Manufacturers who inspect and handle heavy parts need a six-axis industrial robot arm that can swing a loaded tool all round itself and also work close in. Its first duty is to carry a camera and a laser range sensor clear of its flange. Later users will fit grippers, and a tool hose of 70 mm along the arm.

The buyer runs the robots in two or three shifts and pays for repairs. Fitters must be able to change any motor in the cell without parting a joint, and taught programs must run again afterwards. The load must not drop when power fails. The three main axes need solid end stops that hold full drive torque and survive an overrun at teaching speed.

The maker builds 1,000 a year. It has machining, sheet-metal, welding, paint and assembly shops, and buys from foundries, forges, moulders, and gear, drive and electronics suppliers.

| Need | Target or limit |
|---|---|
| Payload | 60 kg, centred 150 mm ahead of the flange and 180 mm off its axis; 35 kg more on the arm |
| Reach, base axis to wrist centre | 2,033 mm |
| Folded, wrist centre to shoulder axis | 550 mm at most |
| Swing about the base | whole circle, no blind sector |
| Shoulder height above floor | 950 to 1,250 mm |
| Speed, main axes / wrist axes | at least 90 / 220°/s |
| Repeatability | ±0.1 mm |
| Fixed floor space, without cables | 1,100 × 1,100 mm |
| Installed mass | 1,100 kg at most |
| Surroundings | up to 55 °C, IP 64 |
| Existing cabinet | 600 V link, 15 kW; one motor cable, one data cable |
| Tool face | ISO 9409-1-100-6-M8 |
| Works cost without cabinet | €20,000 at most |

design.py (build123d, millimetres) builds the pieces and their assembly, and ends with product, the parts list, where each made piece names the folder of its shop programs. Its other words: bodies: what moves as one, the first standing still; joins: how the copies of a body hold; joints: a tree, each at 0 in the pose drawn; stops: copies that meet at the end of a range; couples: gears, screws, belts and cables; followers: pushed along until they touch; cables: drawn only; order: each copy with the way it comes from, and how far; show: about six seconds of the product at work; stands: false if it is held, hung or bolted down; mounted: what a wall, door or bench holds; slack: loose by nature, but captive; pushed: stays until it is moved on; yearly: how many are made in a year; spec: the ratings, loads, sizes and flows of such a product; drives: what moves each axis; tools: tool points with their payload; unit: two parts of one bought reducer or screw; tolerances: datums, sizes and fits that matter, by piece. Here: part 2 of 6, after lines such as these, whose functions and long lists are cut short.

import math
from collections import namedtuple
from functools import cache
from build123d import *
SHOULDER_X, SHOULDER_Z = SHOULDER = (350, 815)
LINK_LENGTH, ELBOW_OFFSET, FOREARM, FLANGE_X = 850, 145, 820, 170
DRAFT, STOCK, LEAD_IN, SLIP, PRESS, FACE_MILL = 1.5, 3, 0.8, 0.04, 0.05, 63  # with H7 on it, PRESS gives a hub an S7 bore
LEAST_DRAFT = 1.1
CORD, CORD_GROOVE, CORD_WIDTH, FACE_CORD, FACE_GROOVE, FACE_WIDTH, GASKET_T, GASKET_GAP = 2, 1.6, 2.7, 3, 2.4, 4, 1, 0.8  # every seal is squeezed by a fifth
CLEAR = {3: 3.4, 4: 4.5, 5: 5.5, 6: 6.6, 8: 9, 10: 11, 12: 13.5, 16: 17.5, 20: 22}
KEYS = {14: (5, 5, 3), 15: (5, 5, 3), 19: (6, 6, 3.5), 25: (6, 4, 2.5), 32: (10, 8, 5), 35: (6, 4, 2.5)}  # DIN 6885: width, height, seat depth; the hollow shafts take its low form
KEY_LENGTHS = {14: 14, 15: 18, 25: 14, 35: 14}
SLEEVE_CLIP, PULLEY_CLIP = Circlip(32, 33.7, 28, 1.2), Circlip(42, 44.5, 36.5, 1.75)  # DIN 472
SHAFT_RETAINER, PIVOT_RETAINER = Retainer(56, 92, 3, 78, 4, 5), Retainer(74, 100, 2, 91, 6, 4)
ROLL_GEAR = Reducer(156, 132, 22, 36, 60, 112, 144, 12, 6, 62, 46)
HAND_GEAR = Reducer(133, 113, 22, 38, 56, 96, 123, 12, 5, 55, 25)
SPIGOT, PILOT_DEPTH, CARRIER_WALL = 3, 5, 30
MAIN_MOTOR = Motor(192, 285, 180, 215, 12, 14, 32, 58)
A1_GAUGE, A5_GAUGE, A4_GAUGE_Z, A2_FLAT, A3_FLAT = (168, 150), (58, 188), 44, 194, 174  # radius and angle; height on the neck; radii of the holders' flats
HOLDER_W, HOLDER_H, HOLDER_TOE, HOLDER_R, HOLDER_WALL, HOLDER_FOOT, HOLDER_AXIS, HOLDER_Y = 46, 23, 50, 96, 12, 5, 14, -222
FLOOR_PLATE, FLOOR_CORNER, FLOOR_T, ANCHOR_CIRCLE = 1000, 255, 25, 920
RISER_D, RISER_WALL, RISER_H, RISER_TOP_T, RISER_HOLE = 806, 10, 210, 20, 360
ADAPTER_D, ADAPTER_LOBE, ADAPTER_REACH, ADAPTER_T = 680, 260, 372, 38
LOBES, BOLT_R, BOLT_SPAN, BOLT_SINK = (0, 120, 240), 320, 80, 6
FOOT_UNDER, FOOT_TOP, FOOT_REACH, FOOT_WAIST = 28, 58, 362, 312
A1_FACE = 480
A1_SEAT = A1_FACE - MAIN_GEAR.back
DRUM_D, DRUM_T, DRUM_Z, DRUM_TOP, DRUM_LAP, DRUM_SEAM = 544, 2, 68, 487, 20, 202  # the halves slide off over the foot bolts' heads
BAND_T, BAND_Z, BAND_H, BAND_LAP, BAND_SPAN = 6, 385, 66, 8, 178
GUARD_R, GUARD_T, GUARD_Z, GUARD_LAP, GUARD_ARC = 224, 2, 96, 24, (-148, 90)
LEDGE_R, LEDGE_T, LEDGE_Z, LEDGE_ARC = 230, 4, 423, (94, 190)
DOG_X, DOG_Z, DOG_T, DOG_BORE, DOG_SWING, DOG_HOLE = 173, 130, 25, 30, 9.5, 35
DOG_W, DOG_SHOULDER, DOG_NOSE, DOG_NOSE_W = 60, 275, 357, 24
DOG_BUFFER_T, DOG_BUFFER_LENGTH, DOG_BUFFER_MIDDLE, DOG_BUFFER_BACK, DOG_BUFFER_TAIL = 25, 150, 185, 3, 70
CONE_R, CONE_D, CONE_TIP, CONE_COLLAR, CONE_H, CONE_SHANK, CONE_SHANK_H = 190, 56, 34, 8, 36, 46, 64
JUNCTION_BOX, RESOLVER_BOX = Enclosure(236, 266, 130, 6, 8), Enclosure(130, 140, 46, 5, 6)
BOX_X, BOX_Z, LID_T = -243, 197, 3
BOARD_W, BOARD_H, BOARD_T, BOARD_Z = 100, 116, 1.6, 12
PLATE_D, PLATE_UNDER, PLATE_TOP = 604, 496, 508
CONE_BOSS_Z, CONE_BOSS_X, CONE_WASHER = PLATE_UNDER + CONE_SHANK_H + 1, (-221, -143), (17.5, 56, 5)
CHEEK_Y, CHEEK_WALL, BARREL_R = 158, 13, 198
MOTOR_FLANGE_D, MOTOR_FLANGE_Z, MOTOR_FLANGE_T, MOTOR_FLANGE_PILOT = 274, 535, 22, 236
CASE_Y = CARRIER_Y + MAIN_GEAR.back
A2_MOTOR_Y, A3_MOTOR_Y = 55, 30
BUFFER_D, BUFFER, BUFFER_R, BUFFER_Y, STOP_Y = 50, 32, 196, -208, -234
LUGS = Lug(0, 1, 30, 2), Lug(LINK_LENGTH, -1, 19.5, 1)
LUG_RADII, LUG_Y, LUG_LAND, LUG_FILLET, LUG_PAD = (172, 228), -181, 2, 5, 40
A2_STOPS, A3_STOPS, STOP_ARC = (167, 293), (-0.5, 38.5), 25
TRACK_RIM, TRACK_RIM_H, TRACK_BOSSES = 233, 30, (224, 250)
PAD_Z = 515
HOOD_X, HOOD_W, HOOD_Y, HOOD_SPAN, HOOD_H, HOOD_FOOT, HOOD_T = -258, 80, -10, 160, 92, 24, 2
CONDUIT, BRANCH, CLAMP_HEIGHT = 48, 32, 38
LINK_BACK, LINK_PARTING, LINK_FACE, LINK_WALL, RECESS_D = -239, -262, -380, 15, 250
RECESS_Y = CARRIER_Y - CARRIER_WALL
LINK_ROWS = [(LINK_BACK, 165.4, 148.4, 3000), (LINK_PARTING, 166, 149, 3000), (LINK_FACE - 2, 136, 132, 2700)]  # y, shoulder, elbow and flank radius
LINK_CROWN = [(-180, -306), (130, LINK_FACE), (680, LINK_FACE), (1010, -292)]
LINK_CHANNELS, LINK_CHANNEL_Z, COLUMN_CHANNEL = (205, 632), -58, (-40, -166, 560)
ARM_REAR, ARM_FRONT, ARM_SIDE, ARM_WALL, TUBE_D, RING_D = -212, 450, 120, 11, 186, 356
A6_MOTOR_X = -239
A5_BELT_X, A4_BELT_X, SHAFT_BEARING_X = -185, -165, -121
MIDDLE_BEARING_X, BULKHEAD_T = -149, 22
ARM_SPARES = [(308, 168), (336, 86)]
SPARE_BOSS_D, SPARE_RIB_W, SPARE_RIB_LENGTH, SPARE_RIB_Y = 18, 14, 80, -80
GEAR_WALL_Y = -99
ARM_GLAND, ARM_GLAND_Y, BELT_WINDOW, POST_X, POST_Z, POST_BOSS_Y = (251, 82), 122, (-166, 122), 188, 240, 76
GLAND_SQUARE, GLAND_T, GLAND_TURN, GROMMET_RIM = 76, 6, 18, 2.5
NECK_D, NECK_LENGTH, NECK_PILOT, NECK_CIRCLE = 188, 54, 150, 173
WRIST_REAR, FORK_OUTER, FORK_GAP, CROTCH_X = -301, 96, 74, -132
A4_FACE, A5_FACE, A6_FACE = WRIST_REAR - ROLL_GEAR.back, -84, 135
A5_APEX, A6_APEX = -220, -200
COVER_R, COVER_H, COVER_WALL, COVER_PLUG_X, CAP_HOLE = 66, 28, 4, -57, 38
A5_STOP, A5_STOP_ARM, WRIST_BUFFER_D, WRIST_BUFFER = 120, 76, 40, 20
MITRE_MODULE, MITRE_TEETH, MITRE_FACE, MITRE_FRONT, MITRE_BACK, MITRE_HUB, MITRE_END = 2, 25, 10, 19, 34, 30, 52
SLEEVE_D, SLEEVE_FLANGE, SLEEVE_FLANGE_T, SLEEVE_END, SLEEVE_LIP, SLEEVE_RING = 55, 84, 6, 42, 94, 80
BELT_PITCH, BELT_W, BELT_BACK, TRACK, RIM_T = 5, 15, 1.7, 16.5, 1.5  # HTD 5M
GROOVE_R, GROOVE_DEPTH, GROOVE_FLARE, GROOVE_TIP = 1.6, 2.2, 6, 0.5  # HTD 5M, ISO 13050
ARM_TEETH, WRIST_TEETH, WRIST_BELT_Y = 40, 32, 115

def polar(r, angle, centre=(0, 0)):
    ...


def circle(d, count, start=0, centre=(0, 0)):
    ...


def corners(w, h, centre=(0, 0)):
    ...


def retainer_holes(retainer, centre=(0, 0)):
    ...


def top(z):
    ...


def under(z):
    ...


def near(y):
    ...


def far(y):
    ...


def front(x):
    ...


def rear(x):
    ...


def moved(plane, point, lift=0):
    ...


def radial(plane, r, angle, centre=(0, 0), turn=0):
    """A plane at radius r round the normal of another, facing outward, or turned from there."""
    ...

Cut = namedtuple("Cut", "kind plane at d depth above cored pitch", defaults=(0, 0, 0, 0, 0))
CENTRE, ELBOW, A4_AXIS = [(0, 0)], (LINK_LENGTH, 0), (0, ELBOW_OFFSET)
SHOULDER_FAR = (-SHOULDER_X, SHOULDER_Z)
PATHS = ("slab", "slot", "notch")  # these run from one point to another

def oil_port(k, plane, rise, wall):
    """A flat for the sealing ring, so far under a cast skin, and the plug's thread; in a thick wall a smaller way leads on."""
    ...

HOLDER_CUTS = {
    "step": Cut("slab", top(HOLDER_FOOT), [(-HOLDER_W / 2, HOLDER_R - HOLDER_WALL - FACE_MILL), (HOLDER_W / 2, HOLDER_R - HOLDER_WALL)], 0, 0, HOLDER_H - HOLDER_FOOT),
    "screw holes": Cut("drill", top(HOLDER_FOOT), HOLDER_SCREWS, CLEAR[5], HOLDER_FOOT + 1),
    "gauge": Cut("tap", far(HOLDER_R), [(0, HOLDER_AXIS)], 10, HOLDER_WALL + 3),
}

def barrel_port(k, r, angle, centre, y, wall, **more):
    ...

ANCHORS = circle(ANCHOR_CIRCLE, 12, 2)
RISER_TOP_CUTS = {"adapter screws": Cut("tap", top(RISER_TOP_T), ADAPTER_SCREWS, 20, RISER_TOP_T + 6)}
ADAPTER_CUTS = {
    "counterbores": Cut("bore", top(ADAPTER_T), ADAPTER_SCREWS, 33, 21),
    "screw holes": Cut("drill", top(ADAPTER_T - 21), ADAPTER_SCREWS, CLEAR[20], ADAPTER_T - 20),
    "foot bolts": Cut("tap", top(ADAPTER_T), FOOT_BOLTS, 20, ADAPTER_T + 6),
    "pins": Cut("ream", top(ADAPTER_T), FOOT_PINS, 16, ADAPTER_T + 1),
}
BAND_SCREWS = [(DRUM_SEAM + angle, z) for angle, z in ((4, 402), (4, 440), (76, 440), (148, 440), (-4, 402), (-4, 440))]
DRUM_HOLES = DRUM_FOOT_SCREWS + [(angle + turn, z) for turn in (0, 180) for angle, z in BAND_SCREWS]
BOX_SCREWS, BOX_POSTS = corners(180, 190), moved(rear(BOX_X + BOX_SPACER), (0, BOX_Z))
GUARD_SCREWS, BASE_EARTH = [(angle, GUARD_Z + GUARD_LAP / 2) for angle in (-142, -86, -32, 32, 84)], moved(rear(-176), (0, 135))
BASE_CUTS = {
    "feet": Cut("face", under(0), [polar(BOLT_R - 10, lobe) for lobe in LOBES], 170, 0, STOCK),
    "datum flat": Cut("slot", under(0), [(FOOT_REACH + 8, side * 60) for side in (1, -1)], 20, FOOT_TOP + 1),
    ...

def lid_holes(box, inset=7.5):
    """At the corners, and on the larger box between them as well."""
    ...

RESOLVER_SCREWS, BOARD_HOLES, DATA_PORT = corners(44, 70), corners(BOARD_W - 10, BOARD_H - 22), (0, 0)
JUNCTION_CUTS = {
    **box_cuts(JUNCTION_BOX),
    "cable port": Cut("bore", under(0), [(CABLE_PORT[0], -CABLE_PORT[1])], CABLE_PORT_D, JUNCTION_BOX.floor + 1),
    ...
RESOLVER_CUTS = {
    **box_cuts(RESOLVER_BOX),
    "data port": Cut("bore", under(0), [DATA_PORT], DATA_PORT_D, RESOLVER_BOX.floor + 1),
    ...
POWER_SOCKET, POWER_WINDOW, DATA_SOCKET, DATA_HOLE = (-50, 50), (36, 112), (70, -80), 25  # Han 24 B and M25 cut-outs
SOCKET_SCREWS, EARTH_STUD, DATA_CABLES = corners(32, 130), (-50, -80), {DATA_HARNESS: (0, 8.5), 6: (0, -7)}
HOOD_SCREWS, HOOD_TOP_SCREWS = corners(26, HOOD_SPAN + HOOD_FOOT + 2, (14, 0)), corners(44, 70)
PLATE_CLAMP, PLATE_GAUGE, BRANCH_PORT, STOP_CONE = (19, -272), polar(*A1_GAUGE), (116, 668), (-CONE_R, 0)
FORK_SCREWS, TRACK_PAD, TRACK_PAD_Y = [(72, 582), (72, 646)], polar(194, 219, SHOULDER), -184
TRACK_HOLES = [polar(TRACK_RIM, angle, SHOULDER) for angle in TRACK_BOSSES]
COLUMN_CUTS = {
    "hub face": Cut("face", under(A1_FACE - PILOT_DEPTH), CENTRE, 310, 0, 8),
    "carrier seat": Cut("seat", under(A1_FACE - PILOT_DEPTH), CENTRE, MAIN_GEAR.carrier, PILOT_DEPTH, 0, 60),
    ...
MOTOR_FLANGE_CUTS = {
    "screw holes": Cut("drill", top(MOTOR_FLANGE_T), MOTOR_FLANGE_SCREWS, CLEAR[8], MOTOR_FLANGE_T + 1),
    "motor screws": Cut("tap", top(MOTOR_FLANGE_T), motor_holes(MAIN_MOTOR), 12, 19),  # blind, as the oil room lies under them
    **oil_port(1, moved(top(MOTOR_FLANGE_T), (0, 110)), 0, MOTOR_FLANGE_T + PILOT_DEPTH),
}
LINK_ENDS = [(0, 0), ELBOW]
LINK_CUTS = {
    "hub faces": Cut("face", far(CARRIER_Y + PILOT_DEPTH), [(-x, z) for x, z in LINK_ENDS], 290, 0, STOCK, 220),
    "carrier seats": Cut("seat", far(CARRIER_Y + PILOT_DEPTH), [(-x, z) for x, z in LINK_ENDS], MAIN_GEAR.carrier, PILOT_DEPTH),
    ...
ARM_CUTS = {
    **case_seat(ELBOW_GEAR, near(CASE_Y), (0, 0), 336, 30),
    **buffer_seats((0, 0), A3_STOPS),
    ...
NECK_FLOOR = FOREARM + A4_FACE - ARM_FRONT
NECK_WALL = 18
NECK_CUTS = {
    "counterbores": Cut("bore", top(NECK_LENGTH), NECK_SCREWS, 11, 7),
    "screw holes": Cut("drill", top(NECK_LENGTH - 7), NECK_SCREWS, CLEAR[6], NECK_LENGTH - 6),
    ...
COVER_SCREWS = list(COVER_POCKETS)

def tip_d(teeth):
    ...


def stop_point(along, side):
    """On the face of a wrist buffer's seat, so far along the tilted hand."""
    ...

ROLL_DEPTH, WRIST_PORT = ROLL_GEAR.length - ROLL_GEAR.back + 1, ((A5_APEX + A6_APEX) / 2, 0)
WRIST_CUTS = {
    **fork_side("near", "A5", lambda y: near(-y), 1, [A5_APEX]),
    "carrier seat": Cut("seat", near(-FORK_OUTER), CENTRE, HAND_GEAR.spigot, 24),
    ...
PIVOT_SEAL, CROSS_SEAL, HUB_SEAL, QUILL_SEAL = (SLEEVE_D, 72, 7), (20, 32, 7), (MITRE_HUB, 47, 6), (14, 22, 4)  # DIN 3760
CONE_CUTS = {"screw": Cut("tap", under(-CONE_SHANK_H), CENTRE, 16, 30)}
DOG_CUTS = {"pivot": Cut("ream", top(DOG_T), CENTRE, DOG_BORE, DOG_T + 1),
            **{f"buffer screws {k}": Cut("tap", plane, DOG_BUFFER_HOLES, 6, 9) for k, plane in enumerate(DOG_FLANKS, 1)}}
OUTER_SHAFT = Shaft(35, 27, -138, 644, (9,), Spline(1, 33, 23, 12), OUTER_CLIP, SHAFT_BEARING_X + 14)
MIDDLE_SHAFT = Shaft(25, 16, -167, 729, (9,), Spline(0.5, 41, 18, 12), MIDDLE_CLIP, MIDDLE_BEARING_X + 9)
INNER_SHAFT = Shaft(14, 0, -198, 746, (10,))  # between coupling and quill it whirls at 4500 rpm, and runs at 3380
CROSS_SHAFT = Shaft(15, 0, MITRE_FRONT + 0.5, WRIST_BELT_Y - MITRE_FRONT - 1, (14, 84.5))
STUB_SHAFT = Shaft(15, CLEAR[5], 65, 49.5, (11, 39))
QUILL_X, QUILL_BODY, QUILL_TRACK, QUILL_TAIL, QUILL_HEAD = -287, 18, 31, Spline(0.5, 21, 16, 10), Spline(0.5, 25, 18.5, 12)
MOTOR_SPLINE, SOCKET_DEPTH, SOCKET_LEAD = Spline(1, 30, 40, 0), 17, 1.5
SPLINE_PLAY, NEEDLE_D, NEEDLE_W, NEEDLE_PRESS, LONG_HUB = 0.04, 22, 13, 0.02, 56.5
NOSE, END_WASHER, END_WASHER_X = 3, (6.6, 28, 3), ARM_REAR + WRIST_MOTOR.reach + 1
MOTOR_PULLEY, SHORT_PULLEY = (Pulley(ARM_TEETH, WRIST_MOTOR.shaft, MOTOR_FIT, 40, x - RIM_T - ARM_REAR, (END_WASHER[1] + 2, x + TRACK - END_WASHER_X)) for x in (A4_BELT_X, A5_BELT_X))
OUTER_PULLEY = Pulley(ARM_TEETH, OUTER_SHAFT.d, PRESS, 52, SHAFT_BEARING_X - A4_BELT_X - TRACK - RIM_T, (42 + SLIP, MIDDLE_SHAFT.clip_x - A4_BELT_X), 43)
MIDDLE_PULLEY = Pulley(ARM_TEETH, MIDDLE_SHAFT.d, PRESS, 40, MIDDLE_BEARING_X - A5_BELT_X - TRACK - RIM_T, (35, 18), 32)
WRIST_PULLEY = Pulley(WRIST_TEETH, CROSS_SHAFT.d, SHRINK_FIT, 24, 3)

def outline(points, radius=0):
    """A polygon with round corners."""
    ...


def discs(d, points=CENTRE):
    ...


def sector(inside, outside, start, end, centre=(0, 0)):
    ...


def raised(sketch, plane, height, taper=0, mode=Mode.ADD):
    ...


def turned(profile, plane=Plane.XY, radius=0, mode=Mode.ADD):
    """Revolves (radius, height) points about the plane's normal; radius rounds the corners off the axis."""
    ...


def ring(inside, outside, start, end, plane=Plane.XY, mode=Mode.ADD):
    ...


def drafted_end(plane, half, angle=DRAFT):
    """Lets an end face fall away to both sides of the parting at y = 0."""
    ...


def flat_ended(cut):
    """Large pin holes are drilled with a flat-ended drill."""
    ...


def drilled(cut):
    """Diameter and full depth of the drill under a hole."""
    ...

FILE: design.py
def cutter(cut):
    """The room that one feature takes out."""
    r, over = cut.d / 2, cut.above + (0.5 if cut.above else 0)
    with BuildPart() as room:
        if cut.kind == "slab":
            (x0, y0), (x1, y1) = cut.at
            raised(outline([(x0, y0), (x1, y0), (x1, y1), (x0, y1)]), Plane.XY, over)
        elif cut.kind == "notch":
            start, run = Vector(cut.at[0]), Vector(cut.at[1]) - Vector(cut.at[0])
            with BuildSketch(Plane(start + run / 2, run, (0, 0, -1))):
                SlotCenterToCenter(run.length, 2 * cut.depth)
            extrude(amount=cut.depth - 0.05, taper=45)
        elif cut.kind == "slot":
            with BuildSketch(top(-cut.depth)):
                SlotCenterPoint((Vector(cut.at[0]) + Vector(cut.at[1])) / 2, cut.at[1], cut.d)
            extrude(amount=cut.depth + over)
        elif cut.kind == "groove":
            ring(cut.cored, cut.d, -cut.depth, 0)
        elif cut.kind in ("face", "bore") or flat_ended(cut):
            ring(0, cut.d, -cut.depth, over)
        elif cut.kind == "seat":
            turned([(0, -cut.depth), (r, -cut.depth), (r, -LEAD_IN), (r + LEAD_IN, 0), (0, 0)])
        else:
            d, depth = drilled(cut)
            step = [(d / 2, -depth), (d / 2, -cut.depth)] if d < cut.d else []
            turned([(0, -depth - d / 2 * math.tan(math.radians(20))), *step, (r, -cut.depth), (r, over), (0, over)])
    return room.part


def machine(cuts):
    """Cuts a table of features into the piece that is being built."""
    for kinds in (("face", "slab"), ("bore", "slot"), ("seat", "back"), ("groove", "notch", "drill"), ("ream", "tap")):
        rooms = [(cutter(cut), cut) for cut in cuts.values() if cut.kind in kinds]
        if rooms:
            add([moved(cut.plane, point) * room for room, cut in rooms for point in (CENTRE if cut.kind in PATHS else cut.at)], mode=Mode.SUBTRACT)


def keyway(d, start, end):
    """The keyway of a hub, toward +x."""
    width, height, depth = KEYS[d]
    reach = d / 2 - depth + height + 0.2
    raised(outline(corners(reach, width, (reach / 2, 0))), top(start), end - start, mode=Mode.SUBTRACT)


# Riser

def make_floor_plate():
    half = FLOOR_PLATE / 2
    with BuildPart() as plate:
        with BuildSketch() as sketch:
            Rectangle(2 * half, 2 * half)
            chamfer(sketch.vertices(), FLOOR_CORNER)
            Circle(RISER_D / 2 - 70, mode=Mode.SUBTRACT)
            with Locations(*ANCHORS):
                Circle(CLEAR[20] / 2, mode=Mode.SUBTRACT)
        extrude(amount=FLOOR_T)
    return plate.part


def rolled_shell(d, wall, start, end, first, span):
    """A strip rolled to an arc, from one angle on."""
    with BuildSketch(Plane.XZ.rotated((0, 0, first))) as sketch:
        Polygon(*corners(wall, end - start, ((d - wall) / 2, (start + end) / 2)), align=None)
    revolve(sketch.sketch, Axis.Z, span)


def make_riser_shell():
    with BuildPart() as shell:
        ring(RISER_D - 2 * RISER_WALL, RISER_D, 0, RISER_H)
    return shell.part


def make_riser_top():
    with BuildPart() as plate:
        ring(RISER_HOLE, RISER_D - RISER_WALL, 0, RISER_TOP_T)
        machine(RISER_TOP_CUTS)
    return plate.part


def adapter_outline():
    with BuildSketch() as sketch:
        Circle(ADAPTER_D / 2)
        with PolarLocations(ADAPTER_REACH - 75, len(LOBES)):
            RectangleRounded(150, ADAPTER_LOBE, 10)
        fillet([v for v in sketch.vertices() if abs(math.hypot(v.X, v.Y) - ADAPTER_D / 2) < 0.01], 10)
        Circle(RISER_HOLE / 2, mode=Mode.SUBTRACT)
    return sketch.sketch


def make_adapter_plate():
    with BuildPart() as plate:
        extrude(adapter_outline(), ADAPTER_T)
        machine(ADAPTER_CUTS)
    return plate.part


# Base

@cache
def base_skin():
    seat = DRUM_D / 2 - DRUM_T
    with BuildPart() as base:
        with BuildSketch(top(FOOT_UNDER)) as foot:
            with BuildLine():
                for lobe in LOBES:
                    CenterArc((0, 0), FOOT_REACH, lobe - 14, 28)
                    ThreePointArc(polar(FOOT_REACH, lobe + 14), polar(FOOT_WAIST, lobe + 60), polar(FOOT_REACH, lobe + 106))
            make_face()
            fillet(foot.vertices(), 60)
        extrude(amount=FOOT_TOP - FOOT_UNDER, taper=DRAFT)
        fillet(base.edges().group_by(Axis.Z)[-1], 5)
        # Pedestal, the kerbs that carry drum and guard, the abutments of the stop dog and the posts of the junction box
        turned([(0, 50), (198, 50), (198, FOOT_TOP), (180, FOOT_TOP + 16), (170, A1_SEAT + STOCK), (0, A1_SEAT + STOCK)])
        with BuildSketch(Plane.XZ.rotated((0, 0, -152))):
            Polygon((seat - 10, 50), (seat + 0.2, 50), (seat - 0.5, DRUM_Z + DRUM_LAP), (seat - 9, DRUM_Z + DRUM_LAP), align=None)
        revolve(axis=Axis.Z, revolution_arc=304)
        raised(sector(GUARD_R - 12, GUARD_R + 0.8, *GUARD_ARC), top(50), GUARD_Z + GUARD_LAP - 50, LEAST_DRAFT)
        raised(sector(150, GUARD_R, -50, 50), top(50), A1_SEAT + STOCK - 50, LEAST_DRAFT)
        flank = [polar(DOG_W / 2 + DOG_BUFFER_T, -DOG_SWING, polar(along, 90 - DOG_SWING)) for along in (-32, 320)]
        floor = Plane((DOG_X - 0.5, 0, DOG_Z), (0, 1, 0), (1, 0, math.tan(math.radians(LEAST_DRAFT))))
        raised(outline(flank + [(-y, z) for y, z in flank[::-1]]), floor, 70, mode=Mode.SUBTRACT)
        for side in (1, -1):
            raised(outline(corners(30, 46, (BOX_X + 16, side * BOX_SCREWS[0][0])), 10), top(50), 265, LEAST_DRAFT)
        for lobe in LOBES:
            plane = under(FOOT_UNDER).rotated((0, 0, lobe))
            raised(outline(corners(76, 136, (BOLT_R - 10, 0)), 24), plane, FOOT_UNDER + STOCK, 8)
            raised(outline(corners(130, 30, (228, 0)), 8), plane, 20, 8)
        turned([(0, 334), (136, 334), (139, 440), (0, 440)], radius=6, mode=Mode.SUBTRACT)
    return base.part


def base_room():
    with BuildPart() as room:
        turned([(0, -10), (167, -10), (152, 318), (0, 318)], radius=12)
        ring(0, 2 * DOG_BORE, DOG_X - DOG_HOLE + 1, DOG_X, moved(front(0), (0, DOG_Z)), Mode.SUBTRACT)
    return room.part


def make_base_frame():
    with BuildPart() as base:
        add(base_skin())
        add(base_room(), mode=Mode.SUBTRACT)
        machine(BASE_CUTS)
    return base.part


SEAM_GAP = 0.4
DRUM_NOTCH, DRUM_NOTCH_Z = 27, BOX_Z + JUNCTION_BOX.h / 2 + 2
BAND_D = DRUM_D - 2 * DRUM_T
BAND_CUTS = {f"screw {k}": Cut("tap", radial(top(z), BAND_D / 2, angle), CENTRE, 6, BAND_T + 3, 1) for k, (angle, z) in enumerate(BAND_SCREWS, 1)}


def drum_holes(seam):
    return [(angle, z) for angle, z in DRUM_HOLES if (angle - seam) % 360 < 180]


def drum_half(seam):
    """Each half comes off sideways, and opens the harness, the stop and the oil plugs."""
    with BuildPart() as drum:
        rolled_shell(DRUM_D, DRUM_T, DRUM_Z, DRUM_TOP, seam + SEAM_GAP / 2, 180 - SEAM_GAP)
        raised(sector(200, 300, 180 - DRUM_NOTCH, 180 + DRUM_NOTCH), Plane.XY, DRUM_NOTCH_Z, mode=Mode.SUBTRACT)
        with Locations(*[radial(top(z), DRUM_D / 2, angle) for angle, z in drum_holes(seam)]):
            Hole(CLEAR[6] / 2, 5)
    return drum.part


def make_near_drum():
    return drum_half(DRUM_SEAM)


def make_far_drum():
    return drum_half(DRUM_SEAM - 180)


def make_guide_band():
    """Laps one of the drum's seams, and guides the upper turn of the harness loop."""
    with BuildPart() as band:
        rolled_shell(BAND_D, BAND_T, BAND_Z, BAND_Z + BAND_H, DRUM_SEAM - BAND_LAP, BAND_SPAN)
        machine(BAND_CUTS)
    return band.part


def make_harness_ledge():
    """Carries the upper turn of the loop where the rolling bend never comes."""
    with BuildPart() as ledge:
        extrude(sector(LEDGE_R, BAND_D / 2 - BAND_T, *LEDGE_ARC), LEDGE_T)
    return ledge.part


def make_harness_guard():
    """The loop rolls between it and the drum, clear of the stop."""
    with BuildPart() as guard:
        rolled_shell(2 * (GUARD_R + GUARD_T), GUARD_T, GUARD_Z, DRUM_TOP, GUARD_ARC[0], GUARD_ARC[1] - GUARD_ARC[0])
        with Locations(*[radial(top(z), GUARD_R + GUARD_T, angle) for angle, z in GUARD_SCREWS]):
            Hole(CLEAR[6] / 2, 5)
    return guard.part


def make_stop_dog():
    """The column's cone throws it from one abutment to the other, so that A1 passes half a turn each way."""
    # It bears the drive's peak of 46 kN elastically. A crash at full speed, load and reach brings 2450 J with the rotor: the dog then bends over its buffer
    # with 8 % of strain, holds the cone at 130 kN, stops A1 by 198 degrees with 16 of overlap left, and is replaced
    with BuildPart() as dog:
        flank = [(DOG_W / 2, 0), (DOG_W / 2, DOG_SHOULDER), (DOG_NOSE_W / 2, DOG_NOSE)]
        with BuildSketch() as sketch:
            add([outline(flank + [(-x, y) for x, y in flank[::-1]]), discs(DOG_W)])
            fillet(sketch.vertices().group_by(Axis.Y)[-1], 4)
        extrude(amount=DOG_T)
        machine(DOG_CUTS)
    return dog.part


CONE_STEPS = [(CONE_SHANK - 2 * SLIP, -CONE_SHANK_H, 0), (CONE_D, 0, CONE_COLLAR)]


def make_stop_cone():
    """Its flank lies along the swung dog's, and its shank takes the load off its screw."""
    # 130 kN on its tip give 490 MPa in the shank; in the column they bruise the mouth of its hole, and stay under 130 MPa in the plate round its boss
    with BuildPart() as cone:
        turned([(0, -CONE_SHANK_H), *stepped(CONE_STEPS)[:-2], (CONE_D / 2, CONE_COLLAR), (CONE_TIP / 2, CONE_H), (0, CONE_H)])
        machine(CONE_CUTS)
    return cone.part


@cache
def box_casting(box):
    rim = under(box.depth + 2)
    with BuildPart() as shell:
        raised(outline(corners(box.w, box.h), 10), rim, box.depth + 4, DRAFT)
        with BuildSketch() as room:
            Rectangle(box.w - 2 * box.wall, box.h - 2 * box.wall)
            with Locations(*lid_holes(box, 0)):
                RectangleRounded(26, 26, 5, mode=Mode.SUBTRACT)
        raised(room.sketch, rim, box.depth + 2 - box.floor, DRAFT, Mode.SUBTRACT)
        if box is JUNCTION_BOX:
            raised(outline(corners(14, 110, (box.w / 2 + 1, 0)), 5), rim, 100, DRAFT)
        else:
            for hole in BOARD_HOLES:
                raised(discs(9, [hole]), top(box.floor), BOARD_Z + 2 - box.floor, 5)
    return shell.part


def make_junction_box():
    with BuildPart() as box:
        add(box_casting(JUNCTION_BOX))
        machine(JUNCTION_CUTS)
    return box.part


def make_resolver_box():
    with BuildPart() as box:
        add(box_casting(RESOLVER_BOX))
        machine(RESOLVER_CUTS)
    return box.part


def make_resolver_lid():
    with BuildPart() as lid:
        with BuildSketch():
            RectangleRounded(RESOLVER_BOX.w, RESOLVER_BOX.h, 10)
            with Locations(*lid_holes(RESOLVER_BOX)):
                Circle(CLEAR[5] / 2, mode=Mode.SUBTRACT)
        extrude(amount=LID_T)
    return lid.part


Gasket = namedtuple("Gasket", "edge window holes")  # corners as x, y and radius


def rounded(points):
    """A polygon with a radius of its own at each corner."""
    with BuildSketch() as sketch:
        add(outline([point[:2] for point in points]))
        for x, y, radius in points:
            fillet(sketch.vertices().sort_by_distance((x, y))[0], radius)
    return sketch.sketch


def make_gasket(gasket):
    with BuildPart() as part:
        with BuildSketch():
            add(rounded(gasket.edge))
            add([rounded(gasket.window), discs(CLEAR[5], gasket.holes)], mode=Mode.SUBTRACT)
        extrude(amount=GASKET_T)
    return part.part


LID_WINDOW = sorted(corners(RESOLVER_BOX.w - 12, RESOLVER_BOX.h - 44) + corners(RESOLVER_BOX.w - 44, RESOLVER_BOX.h - 12), key=lambda p: math.atan2(*p))
LID_GASKET = Gasket([(*p, 10) for p in corners(RESOLVER_BOX.w, RESOLVER_BOX.h)], [(*p, 3) for p in LID_WINDOW], lid_holes(RESOLVER_BOX))
PLATE_GASKET = Gasket([(*p, 10) for p in corners(JUNCTION_BOX.w, JUNCTION_BOX.h)], [(*p, 3) for p in corners(JUNCTION_BOX.w - 26, JUNCTION_BOX.h - 26)], lid_holes(JUNCTION_BOX))


def make_plate_gasket():
    return make_gasket(PLATE_GASKET)


def make_lid_gasket():
    return make_gasket(LID_GASKET)


def make_connector_plate():
    with BuildPart() as plate:
        with BuildSketch():
            RectangleRounded(JUNCTION_BOX.w, JUNCTION_BOX.h, 10)
            with Locations(*lid_holes(JUNCTION_BOX)):
                Circle(CLEAR[5] / 2, mode=Mode.SUBTRACT)
            with Locations(POWER_SOCKET):
                RectangleRounded(*POWER_WINDOW, 3, mode=Mode.SUBTRACT)
                with Locations(*SOCKET_SCREWS):
                    Circle(CLEAR[4] / 2, mode=Mode.SUBTRACT)
            with Locations(EARTH_STUD):
                Circle(CLEAR[8] / 2, mode=Mode.SUBTRACT)
            with Locations(DATA_SOCKET):
                Circle(DATA_HOLE / 2 + 0.2, mode=Mode.SUBTRACT)
        extrude(amount=LID_T)
    return plate.part


BOARD_PORT, BOARD_HOLE = 22, 3.2
LINK_SOCKET, RESOLVER_SOCKETS = (25.75, -50), [(x, y) for x in (-43, 43) for y in (-27, 0, 27)]


def make_resolver_board():
    with BuildPart() as board:
        with BuildSketch():
            Rectangle(BOARD_W, BOARD_H)
            Circle(BOARD_PORT / 2, mode=Mode.SUBTRACT)
            with Locations(*BOARD_HOLES):
                Circle(BOARD_HOLE / 2, mode=Mode.SUBTRACT)
        extrude(amount=BOARD_T)
    return board.part


# Rotating column

OIL_ANGLES, OIL_Y, FILLER_BOSS_Y = (45, 280), -108, -135
CHEEK_PADS = [(44, 100, (COLUMN_CHANNEL[0], COLUMN_CHANNEL[2] + 52)), (32, 108, (72, 614)), (36, 44, (-74, 656))]  # width, height and middle
CHEEK = [(-218, 500), (264, 500), (306, 650), SHOULDER, polar(BARREL_R - 1, 128, SHOULDER), (-218, 626)]


@cache
def column_skin():
    with BuildPart() as column:
        r = PLATE_D / 2
        turned([(0, PLATE_UNDER - 10), (r - 16, PLATE_UNDER - 10), (r, PLATE_UNDER + 1), (r, PLATE_TOP - 1), (r - 16, PLATE_TOP + 10), (0, PLATE_TOP + 10)])
        for face in (top(PLATE_TOP + 5.5), under(PLATE_UNDER - 5.5)):
            drafted_end(face, r + 2, 1.05)
        turned([(0, A1_FACE - 14), (144, A1_FACE - 14), (162, PLATE_UNDER), (0, PLATE_UNDER)])
        drafted_end(under(A1_FACE - 11), 160, 1.05)
        for plane, way, reach in ((near(0), 1, -CASE_Y + STOCK), (far(0), -1, CHEEK_Y + 4)):
            with BuildPart() as cheek:
                raised(outline([(way * x, z) for x, z in CHEEK], 12), plane, CHEEK_Y, DRAFT)
                fillet(cheek.edges().group_by(Axis.Y)[0 if way > 0 else -1], 5)
            with BuildPart() as barrel:
                raised(discs(2 * BARREL_R + 6, [(way * SHOULDER_X, SHOULDER_Z)]), plane, reach, DRAFT)
                fillet(barrel.edges().group_by(Axis.Y)[0 if way > 0 else -1], 7)
            raised(outline(corners(56, 30, (way * PLATE_CLAMP[0], PLATE_TOP - 2)), 6), plane.offset(CHEEK_Y - 8), r - CHEEK_Y + 10, DRAFT)
        # The guard round the track of the link arm's lug, with a stop block at each end
        raised(sector(150, 245, A2_STOPS[0] - 3, 254, SHOULDER), near(0), -CASE_Y + STOCK, DRAFT)
        raised(sector(TRACK_RIM - 6, TRACK_RIM + 6, A2_STOPS[0] + 6, TRACK_BOSSES[1], SHOULDER), near(CASE_Y), TRACK_RIM_H, 3)
        raised(discs(17, TRACK_HOLES), near(CASE_Y), TRACK_RIM_H + 1, DRAFT)
        for start, reach in ((A2_STOPS[0] - 1, TRACK_RIM), (A2_STOPS[1] + 1 - STOP_ARC, 225)):
            raised(sector(168, reach, start, start + STOP_ARC, SHOULDER), near(CASE_Y), CASE_Y - STOP_Y, DRAFT)
        for plane, way, start, reach in ((near(0), 1, A2_STOPS[1] - 1 - STOP_ARC, -CASE_Y + STOCK), (far(0), -1, 177 - A2_STOPS[1], 20)):
            raised(sector(160, 231, start, start + STOP_ARC + 4, (way * SHOULDER_X, SHOULDER_Z)), plane, reach, DRAFT)
            x, z = polar(BARREL_R - 10, OIL_ANGLES[0], SHOULDER)
            raised(discs(56, [(way * x, z)]), plane, min(reach, -FILLER_BOSS_Y), DRAFT)  # boss of the filler plug
        raised(outline(circle(44, 4, -6, TRACK_PAD), 5), near(CASE_Y), CASE_Y - TRACK_PAD_Y, 5)
        rib = radial(near(2 - CHEEK_Y), 233, 224, SHOULDER, 20)  # the rib under the guard
        loft([rib.offset(run) * outline([(0, -7), (high, -4), (high, 4), (0, 7)]) for run, high in ((0, 42), (72, 3))])
        for w, h, centre in CHEEK_PADS:
            raised(outline(corners(w, h, centre), 8), near(2 - CHEEK_Y), -COLUMN_CHANNEL[1] - CHEEK_Y + 2, 10)
        raised(outline(corners(62, 216, (HOOD_X + 14, HOOD_Y)), 8), top(PLATE_TOP - 2), PAD_Z - PLATE_TOP + 2, 10)
    return column.part


@cache
def column_rooms():
    """The well of the A1 motor with the stop cone's boss, and the shoulder's gear room, ribbed motor recess and pocket."""
    inside = CHEEK_Y - CHEEK_WALL
    with BuildPart() as well:
        raised(outline([(-240, -inside), (inside, -inside), (inside, inside), (-240, inside)], 10), top(PAD_Z + 1), 480)
        raised(sector(BARREL_R + 4, 330, 128, 181, SHOULDER), near(inside - 1), 2 * inside - 2)
        turned([(0, 500), (MOTOR_FLANGE_D / 2 + 1, 500), (MOTOR_FLANGE_D / 2 + 1, MOTOR_FLANGE_Z + STOCK), (0, MOTOR_FLANGE_Z + STOCK)], mode=Mode.SUBTRACT)
        (start, end), high = CONE_BOSS_X, CONE_BOSS_Z + STOCK
        raised(outline([(-72, 500), (72, 500), (42, high), (-42, high)], 6), front(start), end - start, mode=Mode.SUBTRACT)
        raised(outline(corners(40, 100, (end, 0))), top(500), MOTOR_FLANGE_Z - 502, mode=Mode.SUBTRACT)
        ring(0, CONE_SHANK - 8, 470, high + 1, moved(top(0), STOP_CONE))
        floor = A1_FACE + CARRIER_WALL + STOCK
        turned([(0, 430), (35, 430), (35, floor), (114, floor), (115, 545), (0, 545)])
    axis = moved(far(0), SHOULDER_FAR)
    with BuildPart() as shoulder:
        turned([(0, A2_MOTOR_Y + STOCK), (124, A2_MOTOR_Y + STOCK), (126, -60), (154, -88), (156, -126), (183, -126), (186, 0), (184, 200), (0, 200)], axis, 6)
        for angle in range(0, 360, 45):
            rib = radial(axis, 0, angle + 22.5, turn=-90)
            raised(outline([(-140, 100), (50, 100), (50, 136), (150, 188), (-140, 188)]), rib.offset(-6), 12, mode=Mode.SUBTRACT)
        for angle in OIL_ANGLES:
            ring(0, 36, 0, 80, radial(near(OIL_Y), 130, angle, SHOULDER), Mode.SUBTRACT)
        turned([(0, -225), (139, -225), (138, -98), (110, -68), (110, 18), (86, 18), (86, 80), (0, 80)], axis, 6)
        pocket = [(157, 518), (254, 518), (286, 629), (236, 655), (194, 695), (157, 770)]
        raised(outline([(-x, z) for x, z in pocket], 6), far(-inside), inside + 200)
    return well.part, shoulder.part


COLUMN_CUTS |= barrel_port(1, 208, OIL_ANGLES[0], SHOULDER, OIL_Y, 74, start=FILLER_BOSS_Y - 1) | oil_port(2, radial(near(OIL_Y), 225, OIL_ANGLES[1], SHOULDER), 5, 90)


def make_rotating_column():
    with BuildPart() as column:
        add(column_skin())
        add(column_rooms(), mode=Mode.SUBTRACT)
        machine(COLUMN_CUTS)
    return column.part


def stepped(steps, inside=False, edge=0.5):
    """The turned contour over (diameter, from, to) steps, with its outer corners chamfered."""
    way, points = 1 if inside else -1, []
    for k, (d, start, end) in enumerate(steps):
        r = d / 2
        proud = [not 0 <= j < len(steps) or way * (steps[j][0] - d) > 4 * edge for j in (k - 1, k + 1)]
        points += [(r + way * edge, start), (r, start + edge)] if proud[0] and d > CLEAR[5] else [(r, start)]
        points += [(r, end - edge), (r + way * edge, end)] if proud[1] and d > CLEAR[5] else [(r, end)]
    return points


Round = namedtuple("Round", "outside inside edge grooves", defaults=(0.5, ()))  # a groove: from one diameter to another, and from one height to another


def cut_grooves(shape):
    for mouth, floor, start, end in shape.grooves:
        ring(min(mouth, floor), max(mouth, floor), start, end, mode=Mode.SUBTRACT)


def lathe_body(shape):
    turned(stepped(shape.outside, False, shape.edge) + stepped(shape.inside, True, shape.edge)[::-1])
    cut_grooves(shape)


INPUT_HUB, INPUT_SEAL = 50, (72, 8)
MOTOR_FLANGE = Round([(MOTOR_FLANGE_PILOT - SLIP, -PILOT_DEPTH, 0), (MOTOR_FLANGE_D, 0, MOTOR_FLANGE_T)],
                     [(INPUT_SEAL[0], -PILOT_DEPTH, MOTOR_FLANGE_T - 6), (MAIN_MOTOR.pilot, MOTOR_FLANGE_T - 6, MOTOR_FLANGE_T)], LEAD_IN)


def make_motor_flange():
    with BuildPart() as flange:
        lathe_body(MOTOR_FLANGE)
        machine(MOTOR_FLANGE_CUTS)
    return flange.part

def bent_strip(path, thickness, width):
    """A strip along a middle line in the y-z plane, bent at an inner radius of one thickness."""
    with BuildSketch(Plane.YZ) as sketch:
        with BuildLine():
            FilletPolyline(*path, radius=1.5 * thickness)
        trace(line_width=thickness)
    extrude(sketch.sketch, width / 2, both=True)


FITTING_HOLE = 56


def make_conduit_hood():
    half, low, high = (HOOD_SPAN - HOOD_T) / 2, HOOD_T / 2, HOOD_H - HOOD_T / 2
    toe = HOOD_SPAN / 2 + HOOD_FOOT
    with BuildPart() as hood:
        bent_strip([(-toe, low), (-half, low), (-half, high), (half, high), (half, low), (toe, low)], HOOD_T, HOOD_W)
        raised(discs(CLEAR[6], HOOD_SCREWS), Plane.XY, HOOD_T, mode=Mode.SUBTRACT)
        raised(discs(CLEAR[6], HOOD_TOP_SCREWS), Plane.XY, HOOD_H, mode=Mode.SUBTRACT)
        raised(discs(FITTING_HOLE, [(0, HOOD_H / 2)]), near(0), toe, mode=Mode.SUBTRACT)
    return hood.part


# Link arm

def link_outline(shoulder, elbow, flank):
    """Two round ends, joined by hollow flanks."""
    a, b = shoulder + flank, elbow + flank
    x = (a * a - b * b + LINK_LENGTH ** 2) / (2 * LINK_LENGTH)
    y = math.sqrt(a * a - x * x)
    p, q = (x * shoulder / a, y * shoulder / a), (LINK_LENGTH + (x - LINK_LENGTH) * elbow / b, y * elbow / b)
    with BuildSketch() as sketch:
        with BuildLine():
            ThreePointArc(p, (-shoulder, 0), (p[0], -p[1]))
            ThreePointArc((p[0], -p[1]), (x, flank - y), (q[0], -q[1]))
            ThreePointArc((q[0], -q[1]), (LINK_LENGTH + elbow, 0), q)
            ThreePointArc(q, (x, y - flank), p)
        make_face()
    return sketch.sketch


def lug_half(lug, r):
    """Half the width of a lug's root, so far along the link."""
    angle, gap = math.radians(lug.angle), lug.buffers * BUFFER - (BUFFER_Y - LINK_BACK) * math.tan(math.radians(LEAST_DRAFT))
    return (r * math.sin(angle) - gap) / math.cos(angle)


def lug_flank(lug, side):
    """Where a buffer sits on the lug's drafted side."""
    plane = radial(near(BUFFER_Y), BUFFER_R, side * lug.angle, turn=side * 90).offset(-lug.buffers * BUFFER)
    return Plane(plane.origin, z_dir=plane.z_dir + (0, math.tan(math.radians(LEAST_DRAFT)), 0))


LINK_CUTS |= {f"buffer stud {k}": Cut("tap", lug_flank(LUGS[0], side), CENTRE, 8, 17) for k, side in enumerate((1, -1), 1)}


@cache
def link_skin():
    with BuildPart() as link:
        loft([near(y) * link_outline(*radii) for y, *radii in LINK_ROWS], ruled=True)
        with BuildSketch() as crown:
            Polygon(*LINK_CROWN, (LINK_CROWN[-1][0], -200), (LINK_CROWN[0][0], -200), align=None)
            fillet(crown.vertices().group_by(Axis.Y)[0], 200)
        extrude(amount=200, both=True, mode=Mode.INTERSECT)
        flanks = [e for f in link.faces() if f.geom_type == GeomType.BSPLINE for e in f.edges()]
        fillet([e for f in link.faces() if f.geom_type != GeomType.BSPLINE for e in f.edges() if e in flanks], 8)
        for lug in LUGS:
            turned([(112, -4), (141, -4), (139, 5), (116, 5)], moved(far(LINK_BACK), (-lug.x, 0)))
            points = [(-lug.x - lug.way * r, side * lug_half(lug, r)) for side in (1, -1) for r in LUG_RADII[::side]]
            raised(outline(points, 4), far(LINK_BACK), LUG_Y - LINK_BACK, LEAST_DRAFT)
            fillet(link.edges(Select.LAST).group_by(Axis.Y)[0], LUG_FILLET)
    return link.part


@cache
def link_room():
    """Both recesses, and the cable way between them; behind each lug the wall is solid."""
    r, floor = RECESS_D / 2, -RECESS_Y + STOCK
    with BuildPart() as room:
        rows = [(LINK_BACK - LINK_WALL, 150, 133, 3015), (LINK_FACE + LINK_WALL, 124, 118, 2750)]
        loft([near(y) * link_outline(*radii) for y, *radii in rows], ruled=True)
        raised(outline(corners(LINK_LENGTH - 2 * (r + LINK_WALL + 2), 400, (LINK_LENGTH / 2, 0))), near(0), 400, mode=Mode.INTERSECT)
        for lug in LUGS:
            pad = [(0, LINK_BACK), (0, LINK_BACK - LUG_PAD), (LUG_RADII[1] + 10, LINK_BACK - LUG_PAD), (LUG_RADII[1] + 10 + 3 * LUG_PAD, LINK_BACK)]
            raised(outline([(lug.x + lug.way * x, y) for x, y in pad]), top(-200), 400, mode=Mode.SUBTRACT)
        fillet(room.edges(), 10)
        raised(outline(corners(72, 130, (RECESS_Y - CLAMP_HEIGHT - 7, 0)), 20), front(90), LINK_LENGTH - 180)
        for end in LINK_ENDS:
            turned([(0, floor - 9), (56, floor - 9), (62, floor), (r, floor), (r + 4, 410), (0, 410)], moved(near(0), end), 5)
    return room.part


def make_link_arm():
    with BuildPart() as link:
        add(link_skin())
        add(link_room(), mode=Mode.SUBTRACT)
        machine(LINK_CUTS)
    return link.part


# Arm

ARM_ROWS = [  # half width, and the side outline there
    (0, [(-224, -84), (-140, -88), (-30, -156), (168, -150), (372, 62), (428, 150), (380, 234), (-224, 232)]),
    (ARM_SIDE - 32, [(-221.6, -81), (-139, -85), (-29, -152), (164, -146), (366, 62), (412, 152), (366, 218), (-221.6, 220)]),
    (ARM_SIDE, [(-220.7, -76), (-136, -78), (-26, -136), (152, -128), (338, 72), (380, 156), (346, 198), (-220.7, 207)]),
]
ARM_ROOM = [(-198, -71), (-134, -74), (-24, -136), (156, -130), (352, 66), (394, 150), (364, 200), (-198, 200)]
ARM_BELLY = [(-84, 160, -135), (0, 163, -138), (84, 160, -135)]  # y, and the corner of the core that keeps the belly's wall even


def arm_plan(side):
    """Seen from above, the arm narrows toward its tube."""
    return outline([(-300, -side - 1), (130, -side - 1), (460, 30 - side), (460, side - 30), (130, side + 1), (-300, side + 1)])


@cache
def arm_skin():
    axis = moved(front(0), A4_AXIS)
    with BuildPart() as arm:
        rows = [(-y, points) for y, points in ARM_ROWS[:0:-1]] + ARM_ROWS
        loft([near(y) * outline(points, 10) for y, points in rows], ruled=True)
        raised(arm_plan(ARM_SIDE), top(-200), 500, mode=Mode.INTERSECT)
        turned([(0, 250), (TUBE_D / 2 - 8, 250), (TUBE_D / 2, 350), (TUBE_D / 2, ARM_FRONT + 6), (0, ARM_FRONT + 6)], axis)
        drafted_end(axis.offset(ARM_FRONT + 5), TUBE_D / 2 + 2)
        turned([(0, 0), (RING_D / 2 + 2, 0), (RING_D / 2 - 2, -CASE_Y - 3), (RING_D / 2 - 8, -CASE_Y + STOCK), (0, -CASE_Y + STOCK)], near(0))
        turned([(0, 0), (RING_D / 2 + 2, 0), (RING_D / 2, 50), (126, ARM_SIDE + 6), (0, ARM_SIDE + 6)], far(0))
        raised(sector(166, 226, A3_STOPS[0] - 2, A3_STOPS[1] + 2), near(-100), -STOP_Y - 100, DRAFT)
        for plane, way in ((near(0), 1), (far(0), -1)):
            raised(outline(corners(40, 126, (way * (A6_MOTOR_X + 15), ELBOW_OFFSET)), 4), plane, 61, DRAFT)
            raised(outline(corners(76, 24, (way * POST_X, POST_Z - 8)), 4), plane, 30, 3)
            raised(discs(34, [(way * -196, 238)]), plane, 12, 5)
            raised(discs(36, [(way * POST_X, POST_Z - 7)]), plane, POST_BOSS_Y, DRAFT)
        raised(discs(76, [(-ARM_GLAND[0], ARM_GLAND[1])]), far(100), ARM_GLAND_Y - 100, 5)
        raised(Rot(0, 0, GLAND_TURN) * outline(corners(GLAND_SQUARE + 6, GLAND_SQUARE + 6), 11), moved(near(-96), ARM_GLAND), ARM_GLAND_Y - 96, 5)
    return arm.part


@cache
def arm_rooms():
    """Belt and shaft rooms, and across them the elbow's gear room and motor pocket."""
    axis, side = moved(front(0), A4_AXIS), ARM_SIDE - ARM_WALL
    with BuildPart() as shafts:
        raised(outline(ARM_ROOM, 12), near(side), 2 * side)
        chamfer([edge for k in (0, -1) for edge in shafts.edges().group_by(Axis.Y)[k]], 10)
        raised(outline([(-88, 190), (88, 190), (80, 209), (0, 220), (-80, 209)]), front(-198), 556)
        loft([near(y) * outline([(80, z - 2), (x, z), (x + 172, z + 180), (80, z + 180)], 10) for y, x, z in ARM_BELLY], ruled=True)
        raised(arm_plan(side), top(-200), 500, mode=Mode.INTERSECT)
        turned([(0, -105), (RING_D / 2 - ARM_WALL, -105), (RING_D / 2 - ARM_WALL, 46), (125, side - 2), (0, side - 2)], far(0))
        turned([(0, -130), (174, -130), (174, GEAR_WALL_Y), (84, GEAR_WALL_Y), (84, 2), (120, 2), (120, 130), (0, 130)], far(0), 6, Mode.SUBTRACT)
        raised(sector(178, 212, A3_STOPS[0] + 8, A3_STOPS[1] - 8), near(-90), 124)
        raised(outline(corners(300, 150, (0, ELBOW_OFFSET + 20))), front(SHAFT_BEARING_X - 2), BULKHEAD_T + 2, mode=Mode.SUBTRACT)
        # The core flares behind the top motor's pad, which keeps the pad's corners near the rear wall's thickness
        turned([(0, -296), (44, -296), (44, -222), (70, -198), (70, -170), (27, -170), (27, 290), (78, 290), (78, 415), (71, 425), (71, 510), (0, 510)], axis)
        raised(discs(SPARE_BOSS_D, ARM_SPARES), near(-76), ARM_SIDE, mode=Mode.SUBTRACT)
        for x, z in ARM_SPARES:  # a rib leads from each boss to the tube, and feeds it as it freezes
            raised(outline(corners(SPARE_RIB_LENGTH, SPARE_RIB_W, (x + SPARE_RIB_LENGTH / 2, z))), near(SPARE_RIB_Y), ARM_SIDE, mode=Mode.SUBTRACT)
    with BuildPart() as elbow:
        turned([(0, -225), (139, -225), (138, -111), (70, -111), (70, -5), (62, -5), (62, A3_MOTOR_Y + STOCK), (107, A3_MOTOR_Y + STOCK), (110, 170), (0, 170)], far(0), 3)
    return shafts.part, elbow.part


ARM_CUTS |= barrel_port(1, A3_FLAT, 240, (0, 0), -126, 40) | barrel_port(2, A3_FLAT, 290, (0, 0), -126, 40)


def make_arm_housing():
    with BuildPart() as arm:
        add(arm_skin())
        add(arm_rooms(), mode=Mode.SUBTRACT)
        machine(ARM_CUTS)
    return arm.part


def key_seats(shaft):
    width, _, depth = KEYS[shaft.d]
    half = (KEY_LENGTHS[shaft.d] - width) / 2
    return {f"key seat {k}": Cut("slot", front(shaft.d / 2), [(0, z - half), (0, z + half)], width, depth) for k, z in enumerate(shaft.keys, 1)}


def involute(base, r):
    angle = math.acos(min(1, base / r))
    return math.tan(angle) - angle


def spline_gaps(spline, inside=False):
    """The gaps of a shaft, or of a hub; a tooth of the shaft points along x."""
    r = spline.module * spline.teeth / 2
    base, half = r * math.cos(math.radians(20)), (math.pi * spline.module / 2 - SPLINE_PLAY * (not inside)) / (2 * r)
    flank = [(r + h * spline.module, math.degrees(half + involute(base, r) - involute(base, r + h * spline.module))) for h in (-1.25, 0, 1.25)]
    left = [polar(*point) for point in flank]
    right = [polar(radius, (0 if inside else 360 / spline.teeth) - angle) for radius, angle in flank]
    with BuildSketch() as gap:
        with BuildLine():
            for points in (left, right):
                ThreePointArc(*points)
            for k in (0, 2):
                Line(left[k], right[k])
        make_face()
        if spline is QUILL_TAIL and not inside:
            fillet(gap.vertices().sort_by_distance((0, 0, 0))[:2], 0.4 * spline.module)
    with BuildSketch() as gaps:
        with PolarLocations(0, spline.teeth):
            add(gap.sketch)
    return gaps.sketch


def spline_tip(spline):
    return spline.module * (spline.teeth + 2)


def spline_hole(spline):
    return spline.module * (spline.teeth - 2)


def spline_relief(spline, start):
    """The groove that the hob runs out into."""
    return (spline_tip(spline), spline.module * (spline.teeth - 2.5) - 0.1, start, start + spline.relief)


def spline_bore(spline, plane, depth, lead=3):
    """A hub's spline under a plane, with a cone that leads the shaft in."""
    r = spline_hole(spline) / 2
    turned([(0, -depth), (r, -depth), (r, -lead), (r + lead, 0), (0, 0)], plane, mode=Mode.SUBTRACT)
    raised(spline_gaps(spline, True), plane.offset(-depth), depth, mode=Mode.SUBTRACT)


def clip_groove(clip, face, way=1):
    """On one side of a bearing's face."""
    return (clip.seat, clip.groove, *sorted((face, face + way * (clip.t + 0.1))))


def shaft_shape(shaft):
    inside = [(shaft.bore, 0, shaft.length)]
    if shaft is INNER_SHAFT:
        return Round([(shaft.d, 0, shaft.length)], inside, 0.4)
    if not shaft.spline:
        start, end = (y - shaft.start for y in ((MITRE_END + 9, SLEEVE_LIP - 9) if shaft is CROSS_SHAFT else (SPIGOT - A5_FACE, SLEEVE_LIP)))
        return Round([(shaft.d, 0, start), (CROSS_SEAL[0], start, end), (shaft.d, end, shaft.length)], inside)
    tip, neck = spline_tip(shaft.spline), shaft.length - shaft.spline.length - shaft.spline.relief
    outside = [(shaft.d, 0, neck), (tip, neck, shaft.length)] if tip < shaft.d else [(shaft.d, 0, shaft.length)]
    return Round(outside, inside, LEAD_IN, [spline_relief(shaft.spline, neck), clip_groove(shaft.clip, shaft.clip_x - shaft.start)])


def make_shaft(shaft):
    with BuildPart() as part:
        lathe_body(shaft_shape(shaft))
        machine(key_seats(shaft))
        if shaft.spline:
            raised(spline_gaps(shaft.spline), under(shaft.length), shaft.spline.length, mode=Mode.SUBTRACT)
    return part.part


def make_outer_shaft():
    return make_shaft(OUTER_SHAFT)


def make_middle_shaft():
    return make_shaft(MIDDLE_SHAFT)


def make_stub_shaft():
    return make_shaft(STUB_SHAFT)


INNER_SHAFT_CUTS = {"socket": Cut("drill", top(INNER_SHAFT.length), CENTRE, spline_hole(QUILL_TAIL), SOCKET_DEPTH + 5)}


def make_inner_shaft():
    with BuildPart() as part:
        add(make_shaft(INNER_SHAFT))
        machine(INNER_SHAFT_CUTS)
        spline_bore(QUILL_TAIL, top(INNER_SHAFT.length), SOCKET_DEPTH, SOCKET_LEAD)
    return part.part


def quill_shape(stock=0):
    """Tail, the track of seal and needles with a relief for the grinding wheel, body and head."""
    track, shoulder = QUILL_TAIL.length + QUILL_TAIL.relief, A6_APEX + MITRE_FRONT - QUILL_X
    body, end, d = track + QUILL_TRACK, shoulder + QUILL_HEAD.relief + QUILL_HEAD.length, QUILL_SEAL[0]
    outside = [(spline_tip(QUILL_TAIL), 0, track), (d + stock, track, body), (QUILL_BODY, body, shoulder), (spline_tip(QUILL_HEAD), shoulder, end)]
    return Round(outside, [(0, 0, end)], 0.5, [spline_relief(QUILL_TAIL, QUILL_TAIL.length), (d + stock, d - 0.6, body - 2, body), spline_relief(QUILL_HEAD, shoulder)])


def quill_profile(shape):
    """Long chamfers lead the tail into its socket, and the track under the seal's lip."""
    (tail, _, _), (track, start, _) = shape.outside[:2]
    return [(tail / 2 - 1, 0), (tail / 2, 1), (tail / 2, start), (track / 2, start + 3), *[point for point in stepped(shape.outside) if point[1] > start + 3]]


def make_quill():
    shape = quill_shape()
    end = shape.outside[-1][2]
    with BuildPart() as quill:
        turned([(0, 0), *quill_profile(shape), (0, end)])
        cut_grooves(shape)
        for spline, plane in ((QUILL_TAIL, top(0)), (QUILL_HEAD, under(end))):
            raised(spline_gaps(spline), plane, spline.length, mode=Mode.SUBTRACT)
        machine(QUILL_CUTS)
    return quill.part


QUILL_CUTS = {"gear screw": Cut("tap", top(quill_shape().outside[-1][2]), CENTRE, 5, 10)}


def make_retainer(retainer):
    with BuildPart() as plate:
        with BuildSketch():
            Circle(retainer.d / 2)
            Circle(retainer.bore / 2, mode=Mode.SUBTRACT)
            with Locations(*retainer_holes(retainer)):
                Circle(CLEAR[retainer.size] / 2, mode=Mode.SUBTRACT)
        extrude(amount=retainer.t)
    return plate.part


def make_shaft_retainer():
    return make_retainer(SHAFT_RETAINER)


def make_pivot_retainer():
    return make_retainer(PIVOT_RETAINER)


CROSS_SHAFT_CUTS = {"gear screw": Cut("tap", under(0), CENTRE, 5, 10), "pulley screw": Cut("tap", top(CROSS_SHAFT.length), CENTRE, 5, 10)}


def make_cross_shaft():
    with BuildPart() as part:
        lathe_body(shaft_shape(CROSS_SHAFT))
        machine(key_seats(CROSS_SHAFT) | CROSS_SHAFT_CUTS)
    return part.part


def pulley_shape(pulley):
    """The teeth run out into a relief before the rim."""
    d, rim, (recess, floor) = tip_d(pulley.teeth), TRACK + RIM_T, pulley.recess
    end = rim + pulley.hub
    inside = [(recess, 0, floor)] * bool(floor) + [(pulley.bore - pulley.fit, floor, end)]
    hub = [(pulley.hub_d, rim, end - NOSE), (pulley.nose, end - NOSE, end)] if pulley.nose else [(pulley.hub_d, rim, end)]
    grooves = [(d, d - 2 * GROOVE_DEPTH - 0.4, BELT_W, TRACK)] + [clip_groove(PULLEY_CLIP, MIDDLE_BEARING_X - A4_BELT_X, -1)] * (pulley is OUTER_PULLEY)
    return Round([(d, 0, TRACK), (d + 5, TRACK, rim), *hub], inside, 0.3, grooves)


def pulley_grooves(teeth):
    """A round root, flared flanks and round tips."""
    r = tip_d(teeth) / 2
    left, right = (polar(GROOVE_R, side * (90 + GROOVE_FLARE), (r - GROOVE_DEPTH + GROOVE_R, 0)) for side in (1, -1))
    with BuildSketch() as groove:
        with BuildLine():
            ThreePointArc(left, (r - GROOVE_DEPTH, 0), right)
            Polyline(right, polar(3, -GROOVE_FLARE, right), polar(3, GROOVE_FLARE, left), left)
        make_face()
    with BuildSketch() as section:
        Circle(r)
        with PolarLocations(0, teeth):
            add(groove.sketch, mode=Mode.SUBTRACT)
        fillet([v for v in section.vertices() if math.hypot(v.X, v.Y) > r - 0.01], GROOVE_TIP)
    return discs(2 * r) - section.sketch


def make_pulley(pulley):
    with BuildPart() as part:
        lathe_body(pulley_shape(pulley))
        raised(pulley_grooves(pulley.teeth), Plane.XY, BELT_W, mode=Mode.SUBTRACT)
        keyway(pulley.bore, pulley.recess[1], TRACK + RIM_T + pulley.hub)
    return part.part


def make_short_motor_pulley():
    return make_pulley(SHORT_PULLEY)


def make_motor_pulley():
    return make_pulley(MOTOR_PULLEY)


def make_outer_pulley():
    return make_pulley(OUTER_PULLEY)


def make_middle_pulley():
    return make_pulley(MIDDLE_PULLEY)


def make_wrist_pulley():
    return make_pulley(WRIST_PULLEY)


def make_pulley_rim():
    with BuildPart() as rim:
        ring(CLEAR[5], tip_d(WRIST_TEETH) + 5, 0, RIM_T)
    return rim.part


# Wrist

NECK = Round([(NECK_PILOT - SLIP, -5, 0), (NECK_D, 0, NECK_LENGTH)],
             [(120, -5, NECK_FLOOR - NECK_WALL), (ROLL_GEAR.spigot, NECK_FLOOR - NECK_WALL, NECK_FLOOR), (ROLL_GEAR.d + 2, NECK_FLOOR, NECK_LENGTH)], LEAD_IN)


def make_wrist_neck():
    with BuildPart() as neck:
        lathe_body(NECK)
        machine(NECK_CUTS)
    return neck.part


def cover_outline(grow, back=0):
    """The side of the wrist: round at the front, with cut corners at the rear."""
    r, x = COVER_R + grow, WRIST_REAR - back
    with BuildSketch() as sketch:
        with BuildLine():
            FilletPolyline((0, r), (x + 36, r), (x, r - 32), (x, 32 - r), (x + 36, -r), (0, -r), radius=14)
            ThreePointArc((0, -r), (r, 0), (0, r))
        make_face()
    return sketch.sketch


@cache
def wrist_skin():
    side = FORK_OUTER + STOCK
    with BuildPart() as wrist:
        for way in (1, -1):
            loft([near(way * y) * cover_outline(grow, back) for y, grow, back in ((0, 10, 5), (side / 2, 7, 3.6), (side, 0, 2))])
        turned([(0, WRIST_REAR - 7), (ROLL_GEAR.d / 2 + 1, WRIST_REAR - 7), (ROLL_GEAR.d / 2 + 1, WRIST_REAR + 36), (60, WRIST_REAR + 90), (0, WRIST_REAR + 90)], front(0))
        drafted_end(rear(WRIST_REAR - 5.5), ROLL_GEAR.d / 2 + 2)
    return wrist.part


@cache
def wrist_room():
    """The fork's gap with the buffers' nose, the room of the mitre gears and the way in from the rear."""
    with BuildPart() as room:
        raised(outline([(CROTCH_X, -FORK_GAP), (120, -FORK_GAP), (120, FORK_GAP), (CROTCH_X, FORK_GAP)], 30), top(-100), 200)
        for side in (1, -1):
            ring(0, 156, 118, 200, radial(near(0), 0, side * (A5_STOP + 6)))  # room for the flange while a buffer gives
        nose = [stop_point(A5_STOP_ARM + run, side) for side in (1, -1) for run in (32, -21)[::side]]
        raised(outline([*nose, (CROTCH_X - 6, 0)]), near(WRIST_BUFFER_D / 2 + 1), WRIST_BUFFER_D + 2, mode=Mode.SUBTRACT)
        with BuildPart() as gears:
            raised(outline(corners(144, 116)), front(A5_APEX - MITRE_BACK + 4), A6_APEX - A5_APEX + 2 * MITRE_BACK - 4)
            fillet(gears.edges(), 8)
        floor = WRIST_REAR + ROLL_DEPTH - STOCK
        turned([(0, -350), (63, -350), (63, floor), (28, floor), (28, A5_APEX), (24.6, A5_APEX), (24.6, A6_APEX + MITRE_BACK), (20, A6_APEX + MITRE_BACK + 4.6), (20, -142), (0, -142)], front(0))
    return room.part


def make_wrist_body():
    with BuildPart() as wrist:
        add(wrist_skin())
        add(wrist_room(), mode=Mode.SUBTRACT)
        machine(WRIST_CUTS)
    return wrist.part


COVER_ROOM, COVER_ROOM_R = corners(326, 96, (-115, 0)), 45
COVER_EDGE = [(COVER_R - 0.5, COVER_R - 0.5, COVER_R - 1), (WRIST_REAR + 37, COVER_R - 0.5, 14), (WRIST_REAR + 1.5, COVER_R - 32, 14)]
COVER_GASKET = Gasket(COVER_EDGE + [(x, -y, r) for x, y, r in COVER_EDGE[::-1]], [(*p, COVER_ROOM_R) for p in COVER_ROOM], COVER_SCREWS)


def make_cover_gasket():
    return make_gasket(COVER_GASKET)


def make_gauge_holder():
    """Its foot is hollowed for the nose of the A6 reducer."""
    with BuildPart() as holder:
        with BuildSketch() as sketch:
            add(outline(corners(HOLDER_W, HOLDER_R - HOLDER_TOE, (0, (HOLDER_R + HOLDER_TOE) / 2))))
            Circle(HAND_GEAR.pilot / 2 + 0.3, mode=Mode.SUBTRACT)
            fillet(sketch.vertices(), 2)
        extrude(amount=HOLDER_H)
        machine(HOLDER_CUTS)
    return holder.part
